Our mould-making customers want a mid-size CNC sinker EDM machine that runs through the night with nobody there. They burn cavities into hardened steel with copper or graphite electrodes under oil. Blocks go up to 950 x 650 x 300 mm and 1,300 kg, are craned in, and need at least 50 mm of oil over them. A cavity can sit anywhere in a 550 x 400 mm field, placed to 0.01 mm, with 450 mm of vertical stroke. The electrode must turn to any angle and be able to keep turning. The biggest electrodes weigh 75 kg and are mounted by the operator. A night job needs at least a dozen smaller ones, up to 70 mm across, 230 mm long and 4 kg with holder, changed without help. Working current is 50 A.

It has to accept what they already own: T-slot 14 clamps to ISO 299, and 50 mm square electrode holders with pull studs. Their shops have 400 V three-phase fused at 25 A, and air at 5 bar. Headroom is 3.5 m, the bay is 3.1 m deep, and the floor takes 8 tonnes for the machine with its oil. Since it burns under oil unattended, it must pass ISO 28881, and it has to notice a fire and deal with it by itself.

We're a small machine-tool builder and I expect to sell 60 a year. Build cost has to stay under €90,000 each. Any tooling must pay for itself within a year's run, and our crane lifts 3 tonnes. Can you work out a design?

## Design

**What moves, and what stands still**

The block is the awkward load. If the table carries it, the axes move a 1,300 kg block and the oil round it, some 1.5 t, on one job and little but the oil's 0.3 t on the next. A bath 1,100 mm wide would also sweep 1,650 mm over the 550 mm field. So table and work stand still, and a head above them does all the moving. Its mass is similar, about 1.4 t by estimate, but it hardly changes from job to job.

The head is a stack. A saddle runs in X on top of a column, a ram runs in Y on the saddle, and a slide runs in Z on the front of the ram. Travels are 650, 450 and 500 mm. With the head parked at its right rear, the crane hook can come down over the middle of the table; large blocks come in from the front, below the head.

The 3 t crane splits the frame. I estimate 2.2 t for the bed and 1.3 t for the column, so one casting would be too heavy. They are bolted and dowelled. The bed is a box with 25 mm walls and 20 mm ribs; its rear part alone would weigh over 6 t if solid, which the floor limit forbids. The hollow becomes the oil sump.

**Getting a block in and oil over it**

A fixed tank with a front door would need a long door seal and would leave walls at the sides. I choose a three-sided tank that rises round the table and seals against the column. Lowered, its rim stands 10 mm above the table. Raised, its overflow sill is 405 mm above the table, so a 300 mm block has 105 mm of oil over it. Inside it measures 1,100 x 761 mm.

The bath's floor belongs to the bed, so the lift never carries the oil. It only lifts the tank, about 1.1 kN by estimate. One braked servo drives two ball screws through belts: 2.39 N m x 72/28 x 2π x 0.9 / 0.010 m = 3.5 kN.

The oil does push the tank forward, with ½ x 800 x 9.81 x 0.455² x 1.1 = 0.89 kN. Steel keeps on the tank hook behind tracks on the column, with 0.5 mm of play, so the seals stay shut. Sliding seals weep in time, so a gutter round the pedestal catches the oil and a small pump returns it.

Oil comes to 800 litres between sump and reservoir. The fill valve passes 150 L/min, so the 381 litre bath fills in about 2.5 minutes. The reservoir is 850 mm deep. Behind the ram it would make the machine 3.4 m deep, so it goes underneath the ram's rear overhang.

**Holding position with a heavy electrode**

All three axes use size 35 profile rails, a 32 x 10 ball screw and a 1.5 kW servo. Rated thrust is 7.16 N m x 2π x 0.9 / 0.010 m = 4.05 kN. I allow 1.5 kN for oil drag when a large electrode jumps.

Z also carries weight: about 130 kg of slide by estimate, plus 75 kg. An air cylinder of 63 mm bore with a 20 mm rod takes 2,803 mm² x 0.45 MPa = 1.26 kN of that, and 4.5 bar is available from the 5 bar supply. The screw then sees 0.75 + 1.5 = 2.3 kN. The cylinder is 641 mm long. On top of the head it would bring the machine to about 3.75 m, through the ceiling limit, so it hangs down inside the head, and the hollow slide rises round its lower end. The Z motor has a brake.

Sealed 0.1 micron scales read each slide directly, so screw growth doesn't enter the position, and a chiller cools the oil.

**A spindle that turns and carries current**

The spindle runs in two angular contact bearings, turned by a servo through a 100:1 strain wave gearhead. It is live, so a glass-epoxy ring, a glass-epoxy coupling and PEEK sleeves round the four mounting screws separate it from the slide. Two 40 A brushes feed it. Two 30 A pulse boards supply 60 A. Rotary seals take air to the chuck and oil to the electrode. The chuck is bought to suit the customers' holders.

**Changing electrodes at night**

A straight rack visited by the head would need about 1,100 mm between its first and last of twelve places, and X has 650. I use a carousel on the left, outside the tank, with 16 stations on a 270 mm radius. Their pitch is 2 x 270 x sin 11.25° = 105 mm, which leaves 35 mm between 70 mm electrodes. An arm with a 100 mm reach stroke draws out a holder and swings it under the head. A yellow wire guard marks part of its sweep, but keeps nobody away from the arm, the moving head or the live chuck. An interlocked guard must enclose all three and cut motion and current when opened, save for slow jogging under a held enabling switch; how blocks get past it has to be worked out.

**Fire**

Three infrared sensors watch the work area. A float and a thermistor on the tank's rim watch level and temperature. A 3 kg carbon dioxide bottle feeds two fan nozzles that blow forward over the bath.

**Making sixty a year**

The large castings are grey iron from full moulds: a foam pattern is used up with each one, so no lasting pattern has to be paid for. They need rounded cored rooms, openings to clear the sand, and raised pads for machining. The motor bracket is the exception. All three axes share it, so 180 a year justify a sand pattern, with 1.2° of draft and at least 3 mm of stock.

Covers and cabinets are laser-cut folded steel, mostly 1.5 to 3 mm. The tank is stainless sheet, welded first; then its floor and keep grooves are milled in one holding, so that welding distortion doesn't reach the guides and seals.

The cost aim also drives sharing. Twelve identical carriages serve X, Y and Z, and five identical ball nuts serve the axes and the lift. Rails, screws, motors, drives, chuck, pumps, chiller and transformer are bought.

**Order of assembly**

Bed, column, bath seals and table come first, then the lift, with the tank lowered over its rods. The saddle slides on from the left and the ram from the front. The second rail of each axis stays slack until its slide is on, and is tightened as the slide passes. Upright, Z slide, counterbalance and spindle follow, then covers, changer, oil unit, cabinets and console. The changer is pinned only after its arm is in line with the chuck.

**Check against the brief**

- Field and stroke: met, 650 x 450 and 500 mm for the 550 x 400 and 450 mm asked.
- Block size and oil cover: met for room, 1,100 x 761 mm inside for 950 x 650 mm, and 105 mm of cover for 50 mm. The largest block would hide the whole of an 800 x 550 mm table and its slots. So the table is 1,030 mm wide, cut back to 800 mm at the rear round the bath's drain and fill outlets, and three of its four slots reach (1,030 - 950) / 2 = 40 mm past that block at each end.
- 1,300 kg block: averages 0.024 MPa over the table; to be tested for sag.
- 0.01 mm: to be tested. At full reach the spindle is 735 mm ahead of the front Y carriages, the likeliest source of error.
- Endless turning: met, as the C axis has no end stops, and brushes and rotary seals leave no cable or hose to wind up.
- 75 kg electrode: met for the Z drive, with 2.3 kN of its rated 4.05 kN; the chuck's grip is to be tested.
- Twelve electrodes: met with grooved holders, by 16 stations and a 5 kg gripper load.
- 50 A: met by rating, 60 A. The heat sinks have no fans of their own, and I estimate 127 °C at the hottest diode in a 20 °C room; to be tested. A 40 °C shop would make that about 147 °C, and the diode's limit is 150 °C, so the sinks need fans unless the test shows them cooler.
- Clamps: met by 14 mm slots with 24 x 9 mm of room for a bolt head of 22 x 8 mm, except on that largest block, where a clamp's bolt and heel must share those 40 mm. The tank's wall is (1,100 - 950) / 2 = 75 mm from the block, and the table ends 35 mm short of it so that T-bolts can drop in between: is that enough for your customers' own clamps, or can they bolt that block down through its own holes? Holders: the chuck is made for them, but the changer also needs two grooves round each, which the customers' own may lack; missed for those that lack them, otherwise to be tested. Those need a grooved collar under the plate, whose fixing has to be worked out and whose weight the gripper must carry.
- Mains: to be tested. The rating is 12,500 / (√3 x 400) = 18 A. If all run full at once, the transformer's windings draw (√3 x (60 x 20 + 230 x 6) + 200 x 0.5) / (√3 x 400) = 6.6 A. With chiller, pumps, axis drives and 24 V supply that makes 6.6 + 4 + 3.6 + 8 + 1 = 23.2 A, under the fuse's 25 A; the transformer's losses come on top and must be measured. Air: met for the counterbalance; the chuck's release at 5 bar is to be tested.
- Height: met, 3.12 m under 3.5 m.
- Depth: met with the work lamp folded back, 2.71 m over the body and at most 2.77 m over the swinging console, in a bay of 3.1 m. In the tightest bay the generator door can't open its full 210°, though it opens well past square.
- Floor load: met by estimate, 6,400 kg + 800 L x 0.8 = 7.0 t of the 8 t allowed; to be weighed.
- ISO 28881: missed without the interlocked guard and a way to draw off the oil's fumes, whose hood and fan have to be worked out; otherwise to be tested. The fire system: to be tested.
- 3 t crane: met by estimate for every single piece, the bed being the heaviest at 2.2 t. The finished machine is beyond it and must leave on skates or in parts.
- Tooling paid back in a year: not costed; the motor bracket's pattern and the heat sink's extrusion die are the ones to check.
- €90,000: not costed. Foam patterns, folded covers and shared drive parts serve it.

I accept some trade-offs. The chuck comes no lower than 271 mm above the table, so thin work needs packing when the electrode is short. Electrodes longer than about 170 mm can't cross the raised rim, so the tank sinks a little before such a change. Brushes and tank seals are yearly wear parts.

The model that follows has no interlocked guard, fume extraction or grooved collar yet. Release waits for all three, the tests and costings still open above, and your answer on the largest block's clamping.

design.py (build123d, millimetres) builds the pieces and their assembly, and ends with product, the parts list, where each made piece names the folder of its shop programs. Its other words: bodies: what moves as one, the first standing still; joins: how the copies of a body hold; joints: a tree, each at 0 in the pose drawn; stops: copies that meet at the end of a range; couples: gears, screws, belts and cables; springs: their two ends; order: each copy with the way it comes from, and how far; show: about six seconds of the product at work; slings: cloth or cord fast to two bodies; yearly: how many are made in a year; spec: the ratings, loads, sizes and flows of such a product; drives: what moves each axis; tools: tool points with their payload; unit: two parts of one bought reducer or screw; harnesses: wires and cables with their ends, holds and runs, cut to length; fills: oil, gas, sand, potting or vacuum in a vessel, not drawn. Part 1 of 12:

FILE: design.py
"""CNC sinker EDM machine: fixed table, rising tank, moving ram, C axis and a 16-station electrode changer."""

import math
from collections import defaultdict
from contextlib import contextmanager
from functools import cache

from build123d import *


# Datums: x = 0 is the middle of the table, y = 0 the face of the column covers, z = 0 the floor.
# Pieces of the saddle, ram and head are drawn about the ram's centre plane. Pairs are (from, to).
LEFT, RIGHT, FRONT, REAR, DOWN, UP = (-1, 0, 0), (1, 0, 0), (0, -1, 0), (0, 1, 0), (0, 0, -1), (0, 0, 1)
SIDES = (-1, 1)
CUT = Mode.SUBTRACT

X_TRAVEL, Y_TRAVEL, Z_TRAVEL = 650, 450, 500
TRIP, OVERTRAVEL = 3, 8  # past each end of the travel lie the limit switch and then the buffer
TANK_DROP, TANK_RISE = 80, 360
RAM_X = X_TRAVEL / 2
SPINDLE_Y = -155

# Sheet and castings
THIN, SHEET, THICK = 1.5, 2, 3
SEAM = 0.1  # each edge of a welded corner stands back by this
FACET_R = 4  # inside radius of the shallow bends between facets
WALL, RIB, CORE_R = 25, 20, 20
PAD, LEDGE_H, LEDGE_W = 6, 5, 16  # machined pads, and the datum shoulders of the master guides
DOWEL_D, DOWEL_L = 16, 70

# Bed, table, column
BED_HALF, BED_Y, BED_Z = 660, (-790, 880), (90, 850)
APRON_TOP = 240  # the low front of the bed, under the tank
PEDESTAL_HALF = 520
WALL_Y = 12  # front face of the column
JACKS = [(side * 528, y) for side in (-1, 1) for y in (-665, 90, 800)]
GUTTER_HALF, GUTTER_FLOOR, KERB, LEAK_PUMP_Y = 560, APRON_TOP - 24, 12, -40  # catches what passes the tank's seals
BASE_SCREWS, BOSS_D, BOSS_H = [(y, 180) for y in (170, 370, 570, 770)], 44, 15  # of the cabinets' base
HATCH_AT, HATCH_HALF, HATCH_LAND, HATCH_T, GASKET_T = (400, 195), (140, 80), 24, 12, 3  # clean-out of the sump, level with its floor
DUMP_X, DUMP_Y, DUMP_Z, DUMP_WALL = (412, 488), (-235, 340), (690, 780), 18  # cored way from the bath to the sump
DUMP_MOUTH, DUMP_AT, DUMP_D, DUMP_PILOT, DUMP_PCD, DUMP_STROKE = (DUMP_Y[0], -135), (290, 735), 80, 96, 116, 30
DUMP_SEAT = DUMP_X[1] + DUMP_WALL
TABLE_W, TABLE_D, TABLE_TOP, TABLE_Y = 1030, 550, 900, -390
TABLE_NOTCH, TABLE_NOTCH_R = (400, 130), 10  # the rear corners are cut back to here, clear of the bath's drain and fill outlets
SLOT_PITCH, SLOT_THROAT, SLOT_HEAD, SLOT_LIP, SLOT_DEPTH = 130, 14, 24, 15, 24  # T-slot 14, ISO 299
TABLE_CHAMFER = 1.5
SLOTS = [(k - 1.5) * SLOT_PITCH for k in range(4)]
COLUMN_HALF, CROWN_HALF, COLUMN_TOP, COLUMN_FOOT = 600, 805, 1440, 40
TROUGH_HALF = 95
BACK_HALF, STRIP_W, STRIP_SCREWS = 512, 44, [1371 - 162 * k for k in range(4)]
DUCT_Y, DUCT_H = (-112, 8), 40
DUCT_HALF, DUCT_SLOT, DUCT_SLOTS = BACK_HALF - SHEET, (90, 6), [(x, DUCT_H / 2 + z) for x in (-452, 452) for z in (-6, 6)]
DECK_TOP, DECK_HALF = COLUMN_TOP - PAD, 720  # the column's top between its pads

# Work tank and its lift
TANK_HALF, TANK_FRONT, TANK_REAR, TANK_TOP, TANK_BOTTOM = 668, -832, -4, 989, 436
BATH_HALF, BATH_FRONT, BATH_R, BATH_T = 550, -752, 45, 4
TANK_FLOOR, RIM_H = 12, 31
LINER_H = TANK_TOP - SHEET - TANK_BOTTOM - TANK_FLOOR
SEAL_W, SEAL_T, CLAMP_T, SEAL_GAP, SEAL_BITE, BULB_H, WALL_SEAL_W = 30, 3, 6, 8, 0.4, 11, 7
TRACK_EDGE, TRACK_LIP, REBATE = BACK_HALF + STRIP_W, 6, 6
KEEP_X, KEEP_Y, KEEP_TOE, KEEP_PLAY, KEEP_LEAD = (BATH_HALF, BATH_HALF + 20), (TANK_REAR - 6, WALL_Y - 2), BATH_HALF + 1, 0.5, (2, 20)
UPSTAND = 2  # of the floor seal, squeezed between its clamp and the bed
LIFT_X, LIFT_Y, LIFT_SHOULDER, LIFT_THREAD = 609, -600, 336, 550
GUIDES = [(side * LIFT_X, y) for side in (-1, 1) for y in (-440, -740)]
GUIDE_D, GUIDE_CHAMFER, GUIDE_SOCKET, FOOT_FLAT, BUSH_L, BUSH_FLANGE, STOP_T = 30, 1.5, 50, 18, 64, 10, 8
GUIDE_SEAT = GUIDE_D - 0.06  # the rods are pressed into their feet
GUIDE_Z = (TANK_BOTTOM - BUSH_FLANGE - TANK_DROP, TANK_BOTTOM - BUSH_FLANGE + BUSH_L + TANK_RISE)
BELT_PITCH, BELT_W, LIFT_TEETH, MOTOR_TEETH, IDLER_TEETH, PULLEY_Z, PULLEY_W = 5, 9, 72, 28, 20, 243, 26
CIRCLIP = (24, 19, 1.2)  # DIN 471 20: outside, groove and thickness
LIFT_MOTOR_Z, STOOL_DECK, BRIDGE_DECK, LIFT_BRIDGE = 279, 9, 30, (45, 78)
IDLER_AT, BELT_WAY, BELT_L = (300, -118), 6, 1500
IDLER_THROW, IDLER_SCREWS, IDLER_FOOT = 25, (55, 75), 8  # the idler slides so far each way: 14 of slack, 17 of take-up
WEIR_Y, WEIR_Z = -385, (TANK_TOP - 44, TANK_TOP - 8)  # the overflow chamber's end and its windows: 200 L/min stand 30 over the sill
RAMP_X, RAMP_L, TANK_RIBS = (BATH_HALF - 3, TRACK_EDGE), 24, (-185, 185)
DRAIN, PIPE_D, PIPE_Z, PIPE_FLANGE = (-LIFT_X, -120), 60, (APRON_TOP - 20, 825), 8
PIPE_WAY, PIPE_SEAL, PIPE_SOCKET, GLAND_SEAT, SHOULDER_SCREW = PIPE_D + 2, PIPE_D + 6.8, 7, 72, (8, 10)  # O-rings 60 x 4; shoulder screws ISO 7379
POST_FACE, TANK_SWITCH_Y = 682, -142
SKIRT_HALF, SKIRT_FRONT, SKIRT_Z = 728, -855, (145, 875)
SKIRT_SCREWS = [(-700, 200), (-100, 200), (-20, 780)]
TICK_W, DEPTH_TICK, DEPTH_TICKS = 0.4, (-9, -1), range(10, TANK_DROP + TANK_RISE, 10)
FLOAT_AT, FLOAT_WAY, FLOAT_POCKET = (-534, -35, 1020), -604, 30
FLOAT_H, FLOAT_DROP = 16, FLOAT_AT[2] - WEIR_Z[0] + 12  # float and thermistor reach 12 under the weir's sill; the foam float lifts at 7

# Column covers
COVER_HALF, COVER_TOP_HALF, OPENING_HALF, COVER_REAR = 870, 817, 670, 890
COVER_BOTTOM, COVER_SEAM, COVER_KNEE, COVER_TOP = 890, 1230, 1385, 1535
SHELF_Y, SHELF_PITCH = 513, 335
NICHE_X, NICHE_FLOOR, NICHE_DEPTH, COUPLERS_Z = (410, 520), 1405, 36, (1500, 1449)
GAUGE_X, KNOB_X, GAUGES_Z = 745, 815, (1346, 1244, 1142)
RULE_X, RULE_Y, RULE_TOP = (-352, 328), 28, 1574
POINTER_X, POINTER_TICK = -13, (RULE_TOP + 1, RULE_TOP + 9)
RULE_TICKS = [(POINTER_X - RAM_X + x, 8 if x % 50 else 16) for x in range(0, X_TRAVEL + 1, 10)]
GLAND_AT, GAP_OUTLET, GAP_WAY = (-28, 16, COVER_TOP), 26, (0.8, -0.5, 0.33)

# Guides: profile rail 35 with flanged carriages
RAIL_W, RAIL_H, RAIL_WAIST, RAIL_PITCH, RAIL_SINK = 34, 29, 25, 80, 12
GUIDE_H, CARRIAGE_HOLES, CARRIAGE_FLANGE = 48, (62, 82), 18
LONG_RAIL, Z_RAIL = 1280, 960

# Feed drives: ball screw 32 x 10, supports FK25 and BF25, servo 130
SCREW_D, LEAD, NUT_D, NUT_L, NUT_FLANGE, NUT_PCD = 32, 10, 50, 77, 12, 65
NUT_ANGLES = (0, 45, 135, 180, 225, 315)
BUFFER_L, SUPPORT_PILOT, SUPPORT_PCD, SUPPORT_SINK = 30, 63, 80, 13
COUPLING_SCREWS = [(8, -19, z) for z in (10, 59)]
BRACKET_AXIS, BRACKET_HALF, BRACKET_L, TAIL_AXIS = 70, 68, 165, 48
BRACKET_FOOT, BRACKET_TOP, BRACKET_SEAT, BRACKET_STOCK, DRAFT = 20, 44, -32, 3, 1.2
NUT_RISE, HOUSING_L, HOUSING_HALF = 80, 60, 42
# Flange, bolt circle, hole, spigot, spigot height, flange thickness, shaft, shaft length, key, body length
SERVO_130 = (130, 145, 9, 110, 6, 12, 22, 55, 8, 156)
SERVO_130_BRAKE = (*SERVO_130[:-1], 196)
SERVO_80_BRAKE = (80, 90, 6.6, 70, 3, 8, 19, 35, 6, 150)
SERVO_60 = (60, 70, 5.5, 50, 3, 7.5, 14, 30, 5, 80)
GEARHEAD_90 = (90, 100, 6.6, 80, 10, 8, 22, 48, 6, 110)
GEARHEAD_60 = (60, 70, 5.5, 50, 7, 6, 16, 37, 5, 98)
C_RATIO, SWING_RATIO = 100, 50

# Scales and limit switches
SCALE_W, SCALE_H, SCALE_ENDS, READER_HALF, READER_Y, READER_SCREW_Z, READER_LUG = 28, 18, 138, 28, (-17, -1), 13, 16
X_SCALE, Y_SCALE, Z_SCALE = (-150, 76), (93, 338), (-77, 8, 2279)
Y_READER, Z_READER, Z_MEASURES = 82, Z_SCALE[2] + Z_TRAVEL / 2, 520
SWITCH_REACH, SWITCH_GAP, SWITCH_H = 38, 1.5, 14
SWITCH_LUG = (56, 34 + SWITCH_GAP + SWITCH_REACH)  # from the middle of the rail

# Energy chains
LINK, LINK_H, LINK_WALL, LINK_BAR, CHAIN_END = 46, 35, 8, 5, 40
CHAIN_R = {"X": 100, "Y": 100, "Z": 65}  # ten times the feed motors' cables, and eight times the C motor's
LOOP_H = {axis: 2 * radius + LINK_H for axis, radius in CHAIN_R.items()}
WIDE_CHAIN, NARROW_CHAIN, LANE = 78, 58, 20
WELL_HALF, WELL_Y, WELL_FLOOR = 52, (62, 532), 1535  # the Y chain lies in a well of the saddle
FEED_CABLE, SMALL_CABLE, AIR_HOSES, SLIDE_HOSES, HEAD_HOSES, HEAD_CABLES, TRUNK = 10, 8, 12, 15, 21, 20, 28.5  # cables and bundles, across
CHAINS = {"X": (WIDE_CHAIN, (HEAD_CABLES,) * 2), "Y": (WIDE_CHAIN, (HEAD_CABLES,) * 2), "Z": (NARROW_CHAIN, (SLIDE_HOSES, SMALL_CABLE))}
X_CHAIN, Y_CHAIN, Z_CHAIN = (506, 970, 1350), 400, (137, -252, 2444)  # where the bend of each begins
X_LINKS, Y_LINKS, Z_LINKS = (8, 1), (5, 1), (6, 5)  # in the two straight runs
CARRIER_X, CARRIER_T, CARRIER_SEAT, CABLE_WAY = (80, 150), 4, 1615, (122, 80)

# Lubrication, flushing and fire lines
G18, G14, G38, G34, G1 = (9.73, 0.907), (13.16, 1.337), (16.66, 1.337), (26.44, 1.814), (33.25, 2.309)  # pipe threads
BAR_W, BAR_H, NIPPLE_L, NIPPLE_PITCH = 20, 18, 18, 16
SADDLE_METER, SLIDE_METER = 610, 2470
OIL_HOLES = [(x, y) for x in (-160, 160) for y in (270, 620)] + [(-80, 490)]
FLUSH_TEE, COUPLER_HOLE, GAP_HOLE, FIRE_NOZZLES = (250, 170), (700, 62), (700, 32), (-300, 200)

# Saddle, ram, head
SADDLE_HALF, SADDLE_Y, SADDLE_Z = 318, (42, 848), (COLUMN_TOP + GUIDE_H, 1605)
MID_Y = sum(SADDLE_Y) / 2
X_RAILS, X_CARRIAGE = (140, 750), 240
X_SCREW_Z = SADDLE_Z[0] - NUT_RISE
X_SHOULDER = -RAM_X - HOUSING_L / 2 - NUT_FLANGE - OVERTRAVEL - BUFFER_L
BELLOWS_END, BELLOWS_W, BELLOWS_Z = 728, 800, (1489, 1523)
Y_RAIL_X, Y_RAIL_MID, Y_CARRIAGES = 220, 690, (130, 760)
KEY_WINDOW, KEY_SILL = (Y_RAIL_X - 28, 50), 1550  # inner end and half width; a torque wrench has 74 under the Y rails there
Y_SCREW_Z, Y_NUT = 1810, 832
Y_SHOULDER = Y_NUT + NUT_FLANGE + Y_TRAVEL + OVERTRAVEL + BUFFER_L
RAM_HALF, RAM_Y, RAM_Z = 200, (150, Y_SHOULDER + BRACKET_L), (SADDLE_Z[1] + GUIDE_H, 2180)
RAM_FLANGE_HALF, RAM_FLANGE_TOP, RAM_FLANGE_END, TUNNEL_HALF = 260, 1695, 1350, 72
WING_LEFT, WING_RIGHT, WING_Y, WING_SEAM = 305, 345, (6, 1370), 440
WING_BOTTOM, WING_KNEE, WING_TOP, WING_CHAMFER = 1617, 1697, 1740, 30
WING_SCREWS, WING_SCREW_Z = (425, 455, 970, 1320), 1665
HOOD_HALF, HOOD_Y, HOOD_KNEE, HOOD_TOP, HOOD_CHAMFER = 225, (30, 1725), 2120, 2208, 92
HOOD_SCREWS, HOOD_FRONT_SCREW = [(250, 2038), (800, 2038), (1390, 2038), (1390, 1780)], (102, 1812)
HEAD_HALF, HEAD_CHAMFER, HEAD_Y, HEAD_SEAM = 180, 49, (-333, 168), 79
HEAD_BOTTOM, CHIN_TOP, CHEEK_TOP, HEAD_EAVES, HEAD_TOP = 1800, 1927, 1946, 3075, 3120
CHIN_Y, THROAT_Y, THROAT_SCREW, CAP_INSET = -215, -48, (155, -72), 43
HEAD_SCREWS = (2230, 2562, 2914)
VENT_Y, VENT_Z, VENT_SLOT, VENT_PITCH, VENT_COUNT = -40, 2921, (6, 70), (12, 80), (13, 3)
QUILL_HALF, QUILL_Y, QUILL_Z = 93, (-256, -52), (1788, 2760)
QUILL_COVER_TOP, QUILL_WINGS, GEARHEAD_Z = 2360, 2320, 2005
Z_RAIL_X, Z_RAIL_MID, Z_CARRIAGES = 120, 2290, (2380, 2700)
Z_RAIL_Y, Z_SCREW_Y, Z_SHOULDER = QUILL_Y[1] + GUIDE_H, QUILL_Y[1] + NUT_RISE, 2720
UPRIGHT_HALF, UPRIGHT_Z = 160, (1765, 3090)
SWITCH_LEAD = 40 + TRIP  # from the middle of a carriage, whose steel body is 80 long
X_SWITCHES = [side * (RAM_X + X_CARRIAGE + SWITCH_LEAD) for side in SIDES]
Y_SWITCHES = (Y_CARRIAGES[1] - SWITCH_LEAD, Y_CARRIAGES[1] + Y_TRAVEL + SWITCH_LEAD)  # both look at the rear carriage, beyond the reach of the bellows
Z_SWITCHES = (Z_CARRIAGES[0] - Z_TRAVEL - SWITCH_LEAD, Z_CARRIAGES[1] + SWITCH_LEAD)
BALANCE_SPARE, BALANCE_SPIGOT, COUPLER_L = 10, (45, 4), 79  # stroke left at each end
BALANCE_STROKE = Z_TRAVEL + 2 * BALANCE_SPARE
BALANCE_L, BALANCE_NECK, BALANCE_HOLES, BALANCE_PLATE, SLING_D = 121 + BALANCE_STROKE, 37 + BALANCE_SPARE, 56.5, 20, 18  # ISO cylinder 63
BALANCE_SEAT = UPRIGHT_Z[1] - BALANCE_L - BALANCE_NECK - COUPLER_L

# C axis, from the underside of the quill
INSULATOR_T, NOSE_D, NOSE_Z, CARTRIDGE_D, NOSE_PCD = 8, 155, -58, 104, 128
C_BEARINGS, CHUCK_Z, CHUCK_L = (-26, 96), -68, 49
LINING_TOP, QUILL_DRAINS = WALL + 12, [(side * 58, 66) for side in SIDES]  # the insulation stands 12 above the quill's floor: 14 of creepage
LOCATOR_R, LOCATOR_TIP, LOCATOR_FLANK = (14, 24), (3, 4), 14  # width of the tip and its height above the posts' ends; degrees a side
SEAT_GRIP = 0.012  # the changer's bearing seats are k5 and N6, keyed shaft ends k6
SEAT_7010, SEAT_7206 = 80, 62 - SEAT_GRIP  # JS5 for the precision bearings
JOURNALS_7010, C_NUT = (50.01, 50), 45  # the lower seat is k5, the upper js5, along which the nut pushes its ring to preload the pair; its thread passes the seals
NOSE_FLAT, SLEEVE_SEAT, SLEEVE_CUP, VENT_R = 72, NOSE_Z + 19, 21, 45.5
CHUCK_PILOT, CHUCK_PIN, CHUCK_SEAL = (48, 3), (31, 45), (12, 1.5)  # spigot; radius and angle of the pin; seats of the O-rings 8 x 2
DRIVE_SQUARE, DRIVE_R, DRIVE_L, COUPLING_D, COUPLING_L = 26, 5.5, 26, 56, 70  # the spindle's square end, and the coupling on it
TERMINAL_Z, TERMINAL_END, TERMINAL_BORE = -41, 112, 8
BRUSH_ANGLES, BRUSH_Z, BRUSH_D, BRUSH_L, BRUSH_SEAT = (-115, -65), -38, 14, 20, 74
SLIP_RING_D, SLIP_RING_BORE, SLIP_RING_Z, LIP_SEAL = 68, 58, (-47, -29), (70, 90, 10)
UNION_Z, UNION_SEALS, UNION_GROOVE, UNION_SEAT, AIR_BORE_R = (19, 93), (24, 40, 56, 72, 88), (57.5, 3.2), 51, 15
LEAK_Z, LEAK_MOUTH, CHANNEL, CHAMBER_DRAIN = 32, 66, (60, 4), (76, 105, -46)  # the leak-off's channel and mouth; radius, angle and height of the drain screw
UNION_PORTS = [(48, -60, 135), (64, -90, 45), (80, -120, 225)]  # oil, release and blast air: height, angles in housing and spindle
PASSAGES = [(radius, angle, bore) for (_, _, angle), radius, bore in zip(UNION_PORTS, (0, AIR_BORE_R, AIR_BORE_R), (8, 6, 6))]
CHANNELS_Z = (LEAK_Z, *[z for z, _, _ in UNION_PORTS])
LEAK_FOOT, VENT_FOOT = (1 - CHANNEL[0] / 2, 0, LEAK_Z), (0, VENT_R, C_BEARINGS[0] - 4)
LEAK_WAY = (-CARTRIDGE_D / 2 - LEAK_FOOT[0], 0, LEAK_MOUTH - LEAK_Z)

# Electrode changer
SWING_X, ARM_RADIUS, ARM_STROKE = -738, 323, 100
CHANGE_ANGLE = 178.5  # the gripper meets the chuck about 10 inside the ends of X and Y
HOUSING_PILOT, SWING_PILOT_H, FORK_PLAY = 74, 4, 0.4
ARM_X, ARM_HALF, ARM_Z, ARM_BEAM_T = (-222, 140), 43, (1525, 1612), 14
ARM_CARRIAGES, ARM_CYLINDER_Z, GRIPPER_Z = (-100, -55), 1556, (1528, 1540)
GRIPPER_HALF, BOLT_D, BOLT_STROKE, SOLENOID_D, SOLENOID_L = 36, 4, 5, 13, 27
COIL_ENDS, COIL_Y, CYLINDER_PORTS = (-125, ARM_X[1] - 6), -18, (6, ARM_STROKE + 52)
POST_X, POST_Y, POST_Z = (-867, -705), (70, 400), (1537, 1783)
RISER_X, RISER_Y, RISER_SCREWS, RISER_PINS, RISER_PIN_L = (-CROWN_HALF, -752), (100, 350), (142, 187, 232, 330), (116, 262), 160
TOP_X, TOP_FRONT, TOP_Z = (-865, -675), -212, 1815
CASE_X, CASE_FRONT, CASE_TOP = (-862, -680), -200, 2012
PILLARS = [(-800, -60), (-800, 320)]
RISER_WAY, PLATE_WAYS, BEAM_WAY, WAY_D = (-785, 295), [(-750, 250), (-825, -100), (-778, 135)], (-1230, 1700), 32  # for cables and air
SWING_SEALS, SWING_PORTS, SWING_BORE_R, SWING_GROOVE = (1704, 1722, 1740), (1713, 1731), 7, 35.1  # air union of the arm
POST_GLAND, ARM_GLAND = (-753, POST_Y[0], 1745), (62, 24, ARM_Z[1])
STATIONS, STATION_R, DISC_R, MAGAZINE_ANGLE, HOLDER_NECK, HOLDER_PLATE = 16, 270, 290, 15, 40, 50
REED_Z, GRIPPER_SENSOR, HOME_AT = (26, ARM_STROKE + 26), (HOLDER_NECK / 2 + 13.7 - ARM_RADIUS, 0, GRIPPER_Z[1] - 4.3), (202, -36)
SENSOR_W, SENSOR_SLOT = 8, (10 - ARM_RADIUS, -252)
SWING_BEARINGS, MAGAZINE_BEARINGS, SWING_NECK, SOCKET_DEPTH = (1678, 1750), (1576, 1602), (1654, 1657), 28
MAGAZINE_REACH = ARM_RADIUS + ARM_STROKE + STATION_R
MAGAZINE_X = SWING_X - MAGAZINE_REACH * math.cos(math.radians(MAGAZINE_ANGLE))
MAGAZINE_Y = SPINDLE_Y + MAGAZINE_REACH * math.sin(math.radians(MAGAZINE_ANGLE))
BEAM_END, BEAM_Y, BEAM_Z, BEAM_FLANGE, TUBE_WALL = -1520, (72, 212), (1632, 1772), 12, 6
BEAM_PINS = [(POST_Y[0] + 16, 1590), (POST_Y[1] - 16, 1690)]
DECK_FLAT, DECK_BOTTOM, DECK_T = 330, 1590, 4
CORBEL_T, CORBEL_HALF, CORBEL_FRONT, CORBEL_H = 8, 85, -40, (65, 120)
CANOPY_FLAT, CANOPY_TOP_FLAT, CANOPY_KNEE = 314, 268, 1724
WINDOW, WINDOW_Z = (80, 54), 1675
DISC_Z, FORK_T = (1552, 1566), 8
SHELF_Z, HOLDER_WAIST, PRISM_H = DISC_Z[0] + 6, 32, 7.5  # the holder's plate rests on a ledge of the disc
GROOVE_PLAY, TINE_L, TINE_RAMP = (1, 0.6), 25, (3, 12)  # under and over the gripper; height and angle of the tines' lead-in
GUARD_AT, GUARD_R, GUARD_RING_R, GUARD_Z, GUARD_WIRE, GUARD_BEND = (-780, SPINDLE_Y), 555, 150, (1675, 1824), 8, 45
GUARD_ARC, GUARD_RIBS = (-141, -86), (-137, -122, -107, -92)
RING_WIRE, RING_ARC, RING_TAIL, RING_SOCKET = 10, (-175, -63), (87, -29, -16), 32  # the ring's tail is held in a hole of the changer plate
RING_Z = GUARD_Z[1] - (GUARD_WIRE + RING_WIRE) / 2
TRAY_Z, TRAY_R, TRAY_ARM_Y, TRAY_RIB_END = (850, 870), 5, (10, 110), (-1150, -540)
TRAY_OUTLINE = [(-731, -842), (-775, -850), (-1205, -550), (-1205, -385), (-1630, -385), (-1830, -150),
                (-1830, 220), (-1560, 490), (-1265, 490), (-892, 130), (-892, -2), (-731, -2)]

# Cabinets, boom and console
BASE_T = 8
CABINET_Z = (BED_Z[0] + BASE_T, 1975)
SWITCH_X, SWITCH_Y, ROOF_T = (940, 1146), (100, 840), 10
GENERATOR_X, GENERATOR_Y, DOOR_DEPTH = (1146, 1558), (560, 1460), 20
HINGE_AT, HINGES_Z, DOOR_SWING = (GENERATOR_X[1] - 5, GENERATOR_Y[1] + 9), (400, 1700), 210
LATCH_AT = (GENERATOR_X[1] + 2 + DOOR_DEPTH, GENERATOR_Y[0] + 55, 1050)
LOCK_GRIP = LATCH_AT[0] - GENERATOR_X[1] + SHEET
PANEL_X = GENERATOR_X[0] + 25
MAIN_SWITCH_AT = (1045, SWITCH_Y[0], 945)
TRUNK_GLAND = (GENERATOR_X[0], 1330, 480)
BOOM_X, BOOM_Y, BOOM_Z, BOOM_W = 1050, (-630, 165), (2028, 2108), 60
BOOM_ENDS, BOOM_SWING, CONSOLE_SWING = (BOOM_Y[0] - 50, BOOM_Y[1] + 110), (0, 75), (-50, 85)
SIGNAL_AT, SIGNAL_SLOPE, SIGNAL_L, SIGNAL_SCREWS = (1010, BOOM_ENDS[0] - THICK, 2020), 22, 275, (225, 252)
SIGNAL_WAYS = [(52, 0, 12), (240, 0, 14)]  # for the lamp's cable
CONSOLE_ANGLE, CONSOLE_HALF, CONSOLE_Y, CONSOLE_Z, CONSOLE_PLATE = -40, 270, (-110, 50), (1283, 1724), 6
SCREEN_Z, BUTTONS_Z, SWIVEL_H, BOOM_R, CRADLE_T = 1455, 1676, 40, 9, 4
BOOM_PIN, CONSOLE_PIN = (8, 20, 28), (6, 12, 30)  # stop pins: diameter, length and radius
HANDLE_Y, HANDLE_Z, HANDLE_POSTS = -140, 1270, (-200, 200)
CONTROLS = [("Stop button", -168, 22), ("Red lamp", -120, 16), ("White lamp block", -80, 16), ("White lamp", -34, 16), ("White lamp", 46, 16), ("Green button", 150, 16), ("Red button", 186, 16)]
BOOK_UNITS = [  # name, rating, grams, size and places on the mounting plate
    ("Feed drive", "two-screw book servo drive 1.5 kW, 400 V, 5.4 A", 2200, (80, 180, 180), [(700 + 100 * k, 1660) for k in range(3)]),
    ("Small drive", "two-screw book servo drive 0.75 kW, 230 V, 5.5 A", 1500, (70, 168, 180), [(1000 + 90 * k, 1660) for k in range(4)]),
    ("Control", "CNC control unit, 8 axes, 24 V 90 W, 160 x 380 x 180", 4500, (160, 380, 180), [(740, 1300)]),
]
PENDANT_AT, PENDANT_TILT = (125, 30, 1215), 26

# Switchgear
GEAR_X, GEAR_Y, GEAR_Z = SWITCH_X[0] + 23, (150, 650), (560, 1820)
TRUNKING_W, TRUNKING_H, TRUNKING_SLOT, TRUNKING_PITCH = 40, 80, 16, 26
ROW_Y, ROW_SLOTS, ROWS_Z, TRUNKINGS_Z = 350, 13, (1533, 1273, 1025), (1650, 1416, 1130)
ROW_L, UPRIGHT_SLOTS = ROW_SLOTS * TRUNKING_PITCH, (TRUNKINGS_Z[0] - TRUNKINGS_Z[-1]) // TRUNKING_PITCH + 3
UPRIGHT_TRUNKING = (ROW_Y + (ROW_L + TRUNKING_W) / 2 + SHEET, (TRUNKINGS_Z[0] + TRUNKINGS_Z[-1]) / 2)
SHORT_ROW, HAT_W, HAT_H, HAT_LIP = (790, 680), 35, 7.5, 2  # DIN rail 35 x 7.5
BREAKER, POLE = (53.4, 85, 75, 45, 51), 17.8
RAIL_DEVICES = {  # name, grams; width, height, depth, height of the front, depth of the shoulders
    "Breaker C10": ("circuit breaker 3-pole C10 400 V", 330, BREAKER),
    "Breaker D16": ("circuit breaker 3-pole D16 400 V", 330, BREAKER),
    "Breaker C25": ("circuit breaker 3-pole C25 400 V", 330, BREAKER),
    "Breaker C2": ("circuit breaker 2-pole C2 400 V", 220, (2 * POLE, *BREAKER[1:])),
    "Contactor": ("contactor 3-pole 25 A with mirror contact, coil 24 V DC", 420, (45, 85, 104, 51, 75)),
    "Motor starter": ("compact motor starter 1 to 4 A, 400 V, with breaker and overload relay, coil 24 V DC", 700, (45, 125, 135, 80, 110)),
    "Safety relay": ("safety relay 24 V, three two-channel inputs", 340, (45, 100, 122, 80, 102)),
    "Power supply": ("rail power supply 3 x 400 V to 24 V 20 A 480 W", 1040, (85, 125, 135, 105, 122)),
    "Fuse module": ("electronic fuse module 24 V, four channels of 1 to 10 A", 170, (45, 90, 100, 60, 80)),
    "Terminal strip": ("rail terminal strip with earth terminals and end clamps, 23 of 6 mm2 and 8 of 1.5 mm2", 390, (300, 54, 49, 24, 40)),
    "End clamp": ("rail end clamp", 8, (8, 46, 36, 24, 22)),
    "Earth terminal": ("rail earth terminal 6 mm2 with screw foot", 22, (8, 54, 49, 24, 40)),
}
PASSAGE_Y, PASSAGES_Z, LINTEL_H, DOOR_SEAL = (620, 780), (250, 1890), 50, (5, 17)
ACCESS_AT, ACCESS_HALF, ACCESS_RIM, ACCESS_H = (335, 1400), (185, 205), 20, 14  # window before the breakers and starters, above the chiller
DOOR_SWITCH_AT, DOOR_STUD_AT = (GENERATOR_X[1] - SHEET, 700, CABINET_Z[1] - 35), (LATCH_AT[0] - SHEET, 1400, 1620)
SIGNAL_GLAND, GAP_GLAND = (GENERATOR_X[0], 1010, 1300), (GENERATOR_X[0], 1080, 500)
GLANDS = {25: 16, 16: 11, 12: 6.8}  # thread, and what it closes on
BOX_L, BOX_H, BOX_PITCH, BOX_SOCKETS = 220, 26, 19, 10

# Generator
SINK_HALF, SINK_FOOT, SINK_FINS, SINK_BASE, FIN_T, FIN_COUNT = 127, 18, 76, 8, 4, 16
SINKS_Y, SINK_Z, TO_247_T, THERMAL_PAD = (830, 1130), 915, 5, 0.5
BOARD_W, BOARD_H, BOARD_T, BOARD_X, BOARD_SEAT = 126, 190, 2, 64, SINK_FINS + SINK_BASE + THERMAL_PAD + TO_247_T
BOARD_SCREWS = [(a * 57, b * 78) for a in (-1, 1) for b in (-1, 1)]
POWER_SEATS = [(0, -20), (-30, -20), (0, -68)]  # a screw holds each power device between board and heat sink
POWER_PARTS = {  # on each seat in turn: piece, type, and whether its leads point to the upper (1) or lower (-1) edge
    "Rectifier board": [("Bridge", "GUO40-08NO1", 1)],
    "Pulse board": [("Pulse transistor", "IRFP4668PbF", 1), ("Power diode", "DSEI60-06A", -1), ("Power diode", "DSEI60-06A", 1)],
    "Ignition board": [("Ignition transistor", "C3M0280090D", 1)],
}
LEAD_PITCH, LEAD_REACH, LEADS = 5.45, 19.86, {"Pulse transistor": (-1, 0, 1), "Ignition transistor": (-1, 0, 1), "Power diode": (-1, 1)}  # TO-247
SEATS_USED = {piece: POWER_SEATS[:len(parts)] for piece, parts in POWER_PARTS.items()}
BOARD_PORTS = {  # where each connector stands along the upper (1) or lower (-1) edge
    "Rectifier board": {"J1": (0, -1), "J2": (-24, 1), "J3": (24, 1)},
    "Pulse board": {"J1": (-30, 1), "J2": (-30, -1), "J3": (30, 1)},
    "Ignition board": {"J1": (30, -1), "J2": (-30, -1), "J3": (0, 1)}}
POLARITY_AT, POLARITY = (GAP_GLAND[1], 670), (130, 70, 80)

# Dielectric unit
RESERVOIR_HALF, RESERVOIR_Y, RESERVOIR_Z, LID_T = 650, (BED_Y[1] + 120, 1850), (60, 560), 6
PORT_D, PORT_Z, PORT_STUB, PORT_BORE, PUMP_DEPTH = 88.9, 160, 42, 88, 480  # DN 80, level with the sump's floor
COCKS = [(y, RESERVOIR_Z[0] + 22) for y in (1400, 1560)]  # of the dirty side at the left end, of the clean side at the right
PUMPS, FILTERS = [(-450, 1130), (530, 1320)], [(-220, 1655), (220, 1655)]
FILTER_D, FILTER_H, CAN_H, FILTER_BASE, FILTER_LID, FILTER_ROD, FILTER_PORT_R = 360, 500, 512, 20, 20, 570, 156
LID_SPIGOT, LID_PILOT = (348, 8), (355.2, 13)  # diameter and height; O-ring 345 x 5
# The clean side holds 133 litres and spills over the baffle. Of the 800 litres the dirty side stands at 460 with all drained back, 40 under the
# baffle's top, and at 175 with bath and filters full, 90 over the pump's inlet; the sight glass has a mark at each of these levels
BAFFLE_X, BAFFLE_Y, BAFFLE_TOP, LEVEL_MARKS = (-280, 445), (1235, 1600), 500, (175, 460)
LEVEL_GAUGE, LEVEL_BOLTS, COOLER_TAILS = (1100, 318), (-190.5, 190.5), [(y, 200) for y in (1680, 1760)]
GALLERY_X, GALLERY_Z, GALLERY_D = 215, 770, 25
MANIFOLD_HALF, MANIFOLD_D, MANIFOLD_H, VALVE_Y, SIDE_PORT = 80, 75, 70, 30, 44

# Chiller
CHILLER_AT, CHILLER_ANGLE, CHILLER_H, CHILLER_PORTS = (1665, 255, 0), -45, 912, [(x, 335, 960) for x in (-60, -15)]
HOSE_BRIDGES, HOSE_BRIDGE_H = [(LEFT, [(-182, 156, 790), (-178, 156, 250)]), (REAR, [(165, 215, 790), (115, 211, 250)])], 8

# Work lamp: shoulder, elbow and wrist
LAMP_JOINTS = [(280, 55, 1915), (315, -235, 2172), (325, -140, 1792)]
LAMP_AT, LAMP_AXIS = (316, -208, 1692), (1, -1, 1)
NOZZLE_AT, NOZZLE_OUTLET, NOZZLE_INLET = (288, WING_Y[0], 1660), (22, -105, -34), (146, -112, 315)

# Fasteners
PITCH = {3: 0.5, 4: 0.7, 5: 0.8, 6: 1, 8: 1.25, 10: 1.5, 12: 1.75, 16: 2, 20: 2.5, 24: 3}
CLEARANCE = {3: 3.4, 4: 4.5, 5: 5.5, 6: 6.6, 8: 9, 10: 11, 12: 13.5, 16: 17.5, 20: 22}
CAP_HEAD = {3: 5.5, 4: 7, 5: 8.5, 6: 10, 8: 13, 10: 16, 12: 18, 16: 24, 20: 30}
WASHER, WASHER_T = {6: (12, 6.4), 8: (16, 8.4)}, 1.6
LOCK_NUT_W = {30: 9, 45: 13}

# Air at 5 bar: the mouths of the units' push-in ports
AIR_MODULE, AIR_AXIS = 40, 30
SERVICE_PORTS = [((92, AIR_AXIS, 0), RIGHT), ((68, AIR_AXIS + 8, -32), DOWN), ((52, AIR_AXIS - 10, -32), DOWN)]
REGULATOR_PORTS = [((0, AIR_AXIS, side * 37), (0, 0, side)) for side in SIDES]
CHUCK_VALVE_PORTS = [((-45, 12, 0), LEFT), *[((45, 12, side * 8), RIGHT) for side in SIDES]]


# ---------------------------------------------------------------- Features


def about(half, middle=0):
    return middle - half, middle + half


def polar(radius, angle, z=0):
    return radius * math.cos(math.radians(angle)), radius * math.sin(math.radians(angle)), z


def bolt_circle(diameter, z=0, angles=(45, 135, 225, 315)):
    return [polar(diameter / 2, angle, z) for angle in angles]


def aim(origin, z_dir, x_dir=None):
    return Plane(origin, x_dir=x_dir, z_dir=z_dir).location


def block(xs, ys, zs, mode=Mode.ADD):
    with Locations((sum(xs) / 2, sum(ys) / 2, sum(zs) / 2)):
        Box(*(abs(b - a) for a, b in (xs, ys, zs)), mode=mode)


def rod(diameter, start, end, mode=Mode.ADD):
    run = Vector(end) - Vector(start)
    with Locations(aim(Vector(start) + run / 2, run)):
        Cylinder(diameter / 2, run.length, mode=mode)


def disc(diameter, zs, at=(0, 0), mode=Mode.ADD):
    rod(diameter, (*at, min(zs)), (*at, max(zs)), mode)


def rectangle(us, vs, radius=0):
    return [(us[0], vs[0], radius), (us[1], vs[0], radius), (us[1], vs[1], radius), (us[0], vs[1], radius)]


def profile(plane, *outlines):
    """A sketch of outlines whose corners are (u, v) or (u, v, radius)."""
    with BuildSketch(plane) as sketch:
        for outline in outlines:
            corners = [corner[:2] for corner in outline]
            turn = sum(a[0] * b[1] - a[1] * b[0] for a, b in zip(corners, corners[1:] + corners[:1]))
            Polygon(*(corners if turn > 0 else corners[::-1]), align=None)
            for u, v, radius in (corner for corner in outline if len(corner) > 2 and corner[2]):
                fillet(sketch.vertices().sort_by_distance((u, v, 0))[0], radius)
    return sketch.sketch


def prism(axis, span, *outlines, mode=Mode.ADD):
    """Outlines in (y, z), (x, z) or (x, y), extruded over the span along "x", "y" or "z"."""
    plane, way = {"x": (Plane.YZ, RIGHT), "y": (Plane.XZ, REAR), "z": (Plane.XY, UP)}[axis]
    plane = Plane(Vector(way) * min(span), plane.x_dir, plane.z_dir)
    extrude(profile(plane, *outlines), max(span) - min(span), dir=way, mode=mode)


def turned(start, *steps, mode=Mode.ADD):
    """A stepped round about z: from the height start, each step is (diameter, up to)."""
    outline, z = [(0, start)], start
    for diameter, end in steps:
        outline += [(diameter / 2, z), (diameter / 2, end)]
        z = end
    revolve(profile(Plane.XZ, [*outline, (0, z)]), Axis.Z, mode=mode)


def keyed_bore(diameter, key, zs):
    disc(diameter, zs, mode=CUT)
    if key:
        block(about(key / 2), (0, diameter / 2 + 0.4 * key + 0.3), zs, CUT)


def hexagon(flats, zs):
    with BuildSketch(Plane.XY.offset(zs[0])) as section:
        RegularPolygon(flats / 2, 6, major_radius=False)
    extrude(section.sketch, zs[1] - zs[0])


def lead_in(builder, size, *rims):
    """Chamfers the round edges about z that are given as (diameter, height)."""
    rounds = builder.edges().filter_by(GeomType.CIRCLE)
    chamfer([edge for edge in rounds for diameter, z in rims if abs(2 * edge.radius - diameter) < 0.2 and (edge.arc_center - (0, 0, z)).length < 0.01], size)


def wire(diameter, path, coiled=False):
    with BuildSketch(Plane(path @ 0, z_dir=path % 0)) as section:
        Circle(diameter / 2)
    sweep(section.sketch, path, is_frenet=coiled)


def at_x(x, outline):
    return [(x, corner[0], corner[1]) for corner in outline]


def at_y(y, outline):
    return [(corner[0], y, corner[1]) for corner in outline]


def at_z(z, outline):
    return [(corner[0], corner[1], z) for corner in outline]


def along(axis, span, *path):
    """The flanges of a section that runs straight along an axis."""
    lay = {"x": at_x, "y": at_y, "z": at_z}[axis]
    return [lay(span[0], [a, b]) + lay(span[1], [b, a]) for a, b in zip(path, path[1:])]


def flange_edges(flange):
    """Each edge of a flange as (start, end, the way out of the flange across it)."""
    corners = [Vector(corner) for corner in flange]
    pairs = list(zip(corners, corners[1:] + corners[:1]))
    normal = sum((a.cross(b) for a, b in pairs), Vector()).normalized()
    return [(a, b, (b - a).cross(normal).normalized()) for a, b in pairs]


def shared_edge(edges, others):
    for i, (a, b, _) in enumerate(edges):
        way = (b - a).normalized()
        for j, (c, d, _) in enumerate(others):
            low, high = sorted((p - a).dot(way) for p in (c, d))
            if all((p - a).cross(way).length < 1e-3 for p in (c, d)) and min(high, (b - a).length) - max(low, 0) > 1:
                return i, j
    return None


def fold(thickness, facing, flanges, neighbours=(), radius=None):
    """Bent sheet. Flanges are outlines on its show side, the first of which looks toward facing. Each further
    flange is bent from the first one before it with which it shares an edge; other shared edges, and those
    shared with the flanges of neighbouring sheets, are open corners for welding."""
    radius = radius or thickness
    edges = [flange_edges(flange) for flange in (*flanges, *neighbours)]
    a, b, out = edges[0][0]
    normal = out.cross(b - a).normalized()
    normals = [normal if normal.dot(Vector(facing)) > 0 else -normal]
    setback, bends = defaultdict(float), []
    for child in range(1, len(edges)):
        for parent in range(min(child, len(flanges))):
            if not (shared := shared_edge(edges[parent], edges[child])):
                continue
            leave, enter = edges[parent][shared[0]][2], -edges[child][shared[1]][2]
            angle, convex = leave.get_angle(enter), enter.dot(normals[parent]) < 0
            slope = math.tan(math.radians(angle / 2))
            back = thickness * convex * slope + SEAM
            if child == len(normals) < len(flanges):
                normals.append(normals[parent].rotate(Axis((0, 0, 0), leave.cross(enter)), angle))
                bends.append((parent, child, shared, leave.cross(enter).normalized(), angle, convex))
                back = (radius + thickness * convex) * slope
            setback[parent, shared[0]] = max(back, setback[parent, shared[0]])
            setback[child, shared[1]] = max(back, setback[child, shared[1]])
    flats, closed, solids = [], [], []
    for k, normal in enumerate(normals):
        corners = []
        for i, (corner, _, out) in enumerate(edges[k]):
            before = edges[k][i - 1][2]
            p, q, cosine = setback[k, (i - 1) % len(edges[k])], setback[k, i], before.dot(out)
            corners.append(corner - (before * (p - q * cosine) + out * (q - p * cosine)) / (1 - cosine**2))
            if p and q:  # bends are relieved where they run into a closed corner
                closed.append(corners[-1])
        flats.append(corners + corners[:1])
        solids.append(Solid.extrude(Face(Wire.make_polygon(corners)), -normal * thickness))
    for parent, child, (i, j), way, angle, convex in bends:
        origin, depth = flats[parent][i], -normals[parent] * thickness
        spans = [sorted((p - origin).dot(way) for p in ends) for ends in (flats[parent][i:i + 2], flats[child][j:j + 2])]
        a, b = origin + way * max(span[0] for span in spans), origin + way * min(span[1] for span in spans)
        a, b = (end + way * side * thickness * any((end - corner).length < 3 * radius for corner in closed) for end, side in ((a, 0.5), (b, -0.5)))
        centre = a + normals[parent] * (-radius - thickness if convex else radius)
        solids.append(Solid.revolve(Face(Wire.make_polygon([a, b, b + depth, a + depth])), angle, Axis(centre, way)))
    add(solids[0].fuse(*solids[1:], tol=1e-4) if bends else solids[0])


def screw_holes(piece):
    """The holes for the screws, pins and fittings that the assembly puts into this piece."""
    copy, home, drills = f"{piece}-1", AT[piece][0].inverse(), []
    for size, length, seats, through, into, sink in FASTENINGS:
        for seat in seats if copy == into or copy in through else ():
            head = Plane(home * seat)
            diameter, depth = (size, length + 3 * PITCH[size]) if copy == into else (CLEARANCE[size], length)
            drills.append(Solid.make_cylinder(diameter / 2, depth, head.offset(-depth)))
            if sink and copy == through[0]:
                drills[-1] = drills[-1].fuse(Solid.make_cylinder(CAP_HEAD[size] / 2 + 0.5, sink, head))
    for seat, steps in PORTS[copy]:
        drills += [Solid.make_cylinder(diameter / 2, depth, Plane(home * seat).offset(-depth)) for diameter, depth in steps]
    add(drills, mode=CUT)


def thread_length(travel):
    return travel + NUT_L + 2 * (OVERTRAVEL + BUFFER_L)


def cells(span, count, rib=RIB):
    """A span divided into cored rooms with ribs between them."""
    step = (span[1] - span[0] + rib) / count
    return [(span[0] + k * step, span[0] + (k + 1) * step - rib) for k in range(count)]

def bath_outline(grow, rear):
    """The three-sided outline of the oil bath, grown outward."""
    half, front, radius = BATH_HALF + grow, BATH_FRONT - grow, BATH_R + grow
    return [(-half, rear), (-half, front, radius), (half, front, radius), (half, rear)]


def octagon(flat):
    return [polar(flat / math.cos(math.radians(22.5)), 45 * k - 22.5)[:2] for k in range(8)]


# ---------------------------------------------------------------- Bed, table and column


def make_bed():
    bottom, top = BED_Z
    inner = BED_HALF - WALL
    with BuildPart() as bed:
        prism("z", (bottom, APRON_TOP), rectangle(about(BED_HALF), (BED_Y[0], WALL_Y + CORE_R), CORE_R))
        prism("z", (GUTTER_FLOOR, APRON_TOP), rectangle(about(GUTTER_HALF), (BED_Y[0] + KERB, WALL_Y + CORE_R), CORE_R), mode=CUT)
        block(about(48), about(75, LIFT_Y), (GUTTER_FLOOR, APRON_TOP))  # pads of the lift's motor and idlers
        for side in SIDES:
            block(about(20, side * IDLER_AT[0]), about(65, LIFT_Y + IDLER_AT[1] + 45), (GUTTER_FLOOR, APRON_TOP - BELT_WAY))
        block(about(BED_HALF), (WALL_Y, BED_Y[1]), BED_Z)
        prism("x", about(PEDESTAL_HALF), [(-520, GUTTER_FLOOR), (-520, 560, 60), (-725, 760), (-725, 810), (WALL_Y, 810), (WALL_Y, GUTTER_FLOOR)])
        prism("z", (810, top), bath_outline(-4, WALL_Y))  # floor of the bath
        prism("z", (top - SEAL_T - CLAMP_T, top), bath_outline(0, WALL_Y) + bath_outline(-SEAL_W, WALL_Y)[::-1], mode=CUT)
        for xs in cells(about(PEDESTAL_HALF - WALL), 3):  # rooms under the table, open below
            prism("x", xs, [(-495, bottom), (-495, 570), (-690, 765), (-690, 810, CORE_R), (-270, 810, CORE_R), (-270, bottom)],
                  [(-250, bottom), (-250, 810, CORE_R), (-13, 810, CORE_R), (-13, bottom)], mode=CUT)
        prism("z", (bottom, GUTTER_FLOOR - WALL), *[rectangle(xs, (BED_Y[0] + WALL, -530), CORE_R) for xs in cells(about(500), 3)], mode=CUT)
        for side, end in ((-1, DRAIN[1] - 60), (1, WALL_Y - WALL)):  # rooms under the lift
            prism("z", (bottom, APRON_TOP - 45), rectangle((side * PEDESTAL_HALF, side * inner), (-615, end), CORE_R),
                  rectangle((side * 556, side * inner), (BED_Y[0] + WALL, -635), CORE_R), mode=CUT)
        sump = (WALL_Y + WALL, BED_Y[1] - WALL)
        for xs in cells(about(inner), 3):  # oil sump
            prism("x", xs, [(sump[0], 150), (sump[0] + 110, 150), (sump[0] + 145, bottom + WALL), (sump[1] - 145, bottom + WALL),
                            (sump[1] - 110, 140), (sump[1], 140), (sump[1], top - 45, CORE_R), (sump[0], top - 45, CORE_R)], mode=CUT)
        prism("z", (top - 50, top), *[rectangle(about(140, x), about(300, MID_Y), 60) for x in (-400, 0, 400)], mode=CUT)
        window = about(200, MID_Y), (bottom + WALL, 600)  # the floor runs on through the ribs, for a rake
        prism("x", about(inner - WALL), rectangle(*window)[:2] + rectangle(*window, 80)[2:], mode=CUT)
        prism("x", (-BED_HALF, -inner), rectangle(*map(about, HATCH_HALF, HATCH_AT), CORE_R), mode=CUT)
        for y, z in BASE_SCREWS:  # bosses keep these holes blind
            rod(BOSS_D, (inner - BOSS_H, y, z), (inner, y, z))
        prism("x", (DUMP_X[0] - DUMP_WALL, DUMP_SEAT), rectangle((DUMP_Y[0] - DUMP_WALL, DUMP_Y[1] + DUMP_WALL), (DUMP_Z[0] - DUMP_WALL, 812)))
        prism("x", DUMP_X, [(DUMP_Y[0], top), (DUMP_Y[0], DUMP_Z[0], CORE_R), (DUMP_Y[1], DUMP_Z[0]), (DUMP_Y[1], DUMP_Z[1]),
                            (DUMP_MOUTH[1], DUMP_Z[1], CORE_R), (DUMP_MOUTH[1], top)], mode=CUT)
        rod(DUMP_D, (DUMP_X[1], *DUMP_AT), (DUMP_SEAT, *DUMP_AT), CUT)  # the drain valve's seat and pilot
        rod(DUMP_PILOT, (inner, *DUMP_AT), (BED_HALF, *DUMP_AT), CUT)
        rod(PORT_BORE, (0, sump[1] - 1, PORT_Z), (0, BED_Y[1], PORT_Z), CUT)
        block(cells(about(inner), 3)[1], (sump[1] - 150, sump[1]), (bottom + WALL, PORT_Z), CUT)  # no step under the port
        prism("y", (sum(DUCT_Y) / 2 - 25, sump[1]), [(GALLERY_X + side * 23, z, r) for side in SIDES for z, r in [(815, 0), (GALLERY_Z - 23, CORE_R)][::side]])  # fill gallery
        block(about(33, DRAIN[0]), (DRAIN[1] - 35, sump[0] + 1), (155, APRON_TOP - WALL), CUT)  # return from the overflow
        disc(PIPE_WAY, (APRON_TOP - WALL - 1, APRON_TOP), DRAIN, CUT)
        disc(PIPE_SEAL, (APRON_TOP - PIPE_SOCKET, APRON_TOP), DRAIN, CUT)  # O-ring 60 x 4
        for side in SIDES:  # lugs for the skirt
            for y, z in SKIRT_SCREWS[:2]:
                block((side * BED_HALF, side * (SKIRT_HALF - SHEET)), about(20, y), about(20, z))
            y, z = SKIRT_SCREWS[2]
            prism("z", about(20, z), [(side * u, v) for u, v in [(BED_HALF, WALL_Y), (685, WALL_Y), (685, y - 20), (SKIRT_HALF - SHEET, y - 20),
                                                                  (SKIRT_HALF - SHEET, 45), (BED_HALF, 45)]])
        for x, half in ((0, 40), *[(side * LIFT_X, 66) for side in SIDES]):  # an endless belt slips under each pulley
            block(about(half, x), about(half, LIFT_Y), (APRON_TOP - BELT_WAY, APRON_TOP), CUT)
        for at in JACKS:
            disc(30, (bottom, bottom + 42), at, CUT)
        for at in GUIDES:
            disc(16, (APRON_TOP - 36, APRON_TOP), at, CUT)
        screw_holes("Bed")
    return bed.part


def hatch_outline(grow, radius):
    return rectangle(*[about(half + grow) for half in HATCH_HALF], radius)


def make_sump_cover():
    with BuildPart() as cover:
        prism("z", (0, HATCH_T), hatch_outline(HATCH_LAND, 12))
        screw_holes("Sump cover")
    return cover.part


def make_sump_gasket():
    with BuildPart() as gasket:
        prism("z", (0, GASKET_T), hatch_outline(HATCH_LAND, 12))
        prism("z", (0, GASKET_T), hatch_outline(0, CORE_R), mode=CUT)
        screw_holes("Sump gasket")
    return gasket.part


def make_drain_strainer():
    with BuildPart() as strainer:
        with BuildSketch():
            RectangleRounded(92, 136, 6)
            with GridLocations(1, 10, 1, 10):
                SlotOverall(DUMP_X[1] - DUMP_X[0], 7, mode=CUT)
        extrude(amount=SHEET)
        screw_holes("Drain strainer")
    return strainer.part


def t_slot(y):
    half = [(SLOT_THROAT / 2, 0), (SLOT_THROAT / 2, -SLOT_LIP), (SLOT_HEAD / 2, -SLOT_LIP), (SLOT_HEAD / 2, -SLOT_DEPTH)]
    return [(y + side * u, z) for side in SIDES for u, z in half[::-side]]


def make_table():
    with BuildPart() as table:
        half = [(TABLE_W / 2, -TABLE_D / 2, 0), (TABLE_W / 2, TABLE_NOTCH[1], 0), (*TABLE_NOTCH, TABLE_NOTCH_R), (TABLE_NOTCH[0], TABLE_D / 2, 0)]
        prism("z", (BED_Z[1] - TABLE_TOP, 0), [(side * x, y, r) for side in SIDES for x, y, r in half[::side]])
        chamfer(table.edges().group_by(Axis.Z)[-1], TABLE_CHAMFER)
        prism("x", about(TABLE_W / 2), *map(t_slot, SLOTS), mode=CUT)
        screw_holes("Table")
    return table.part
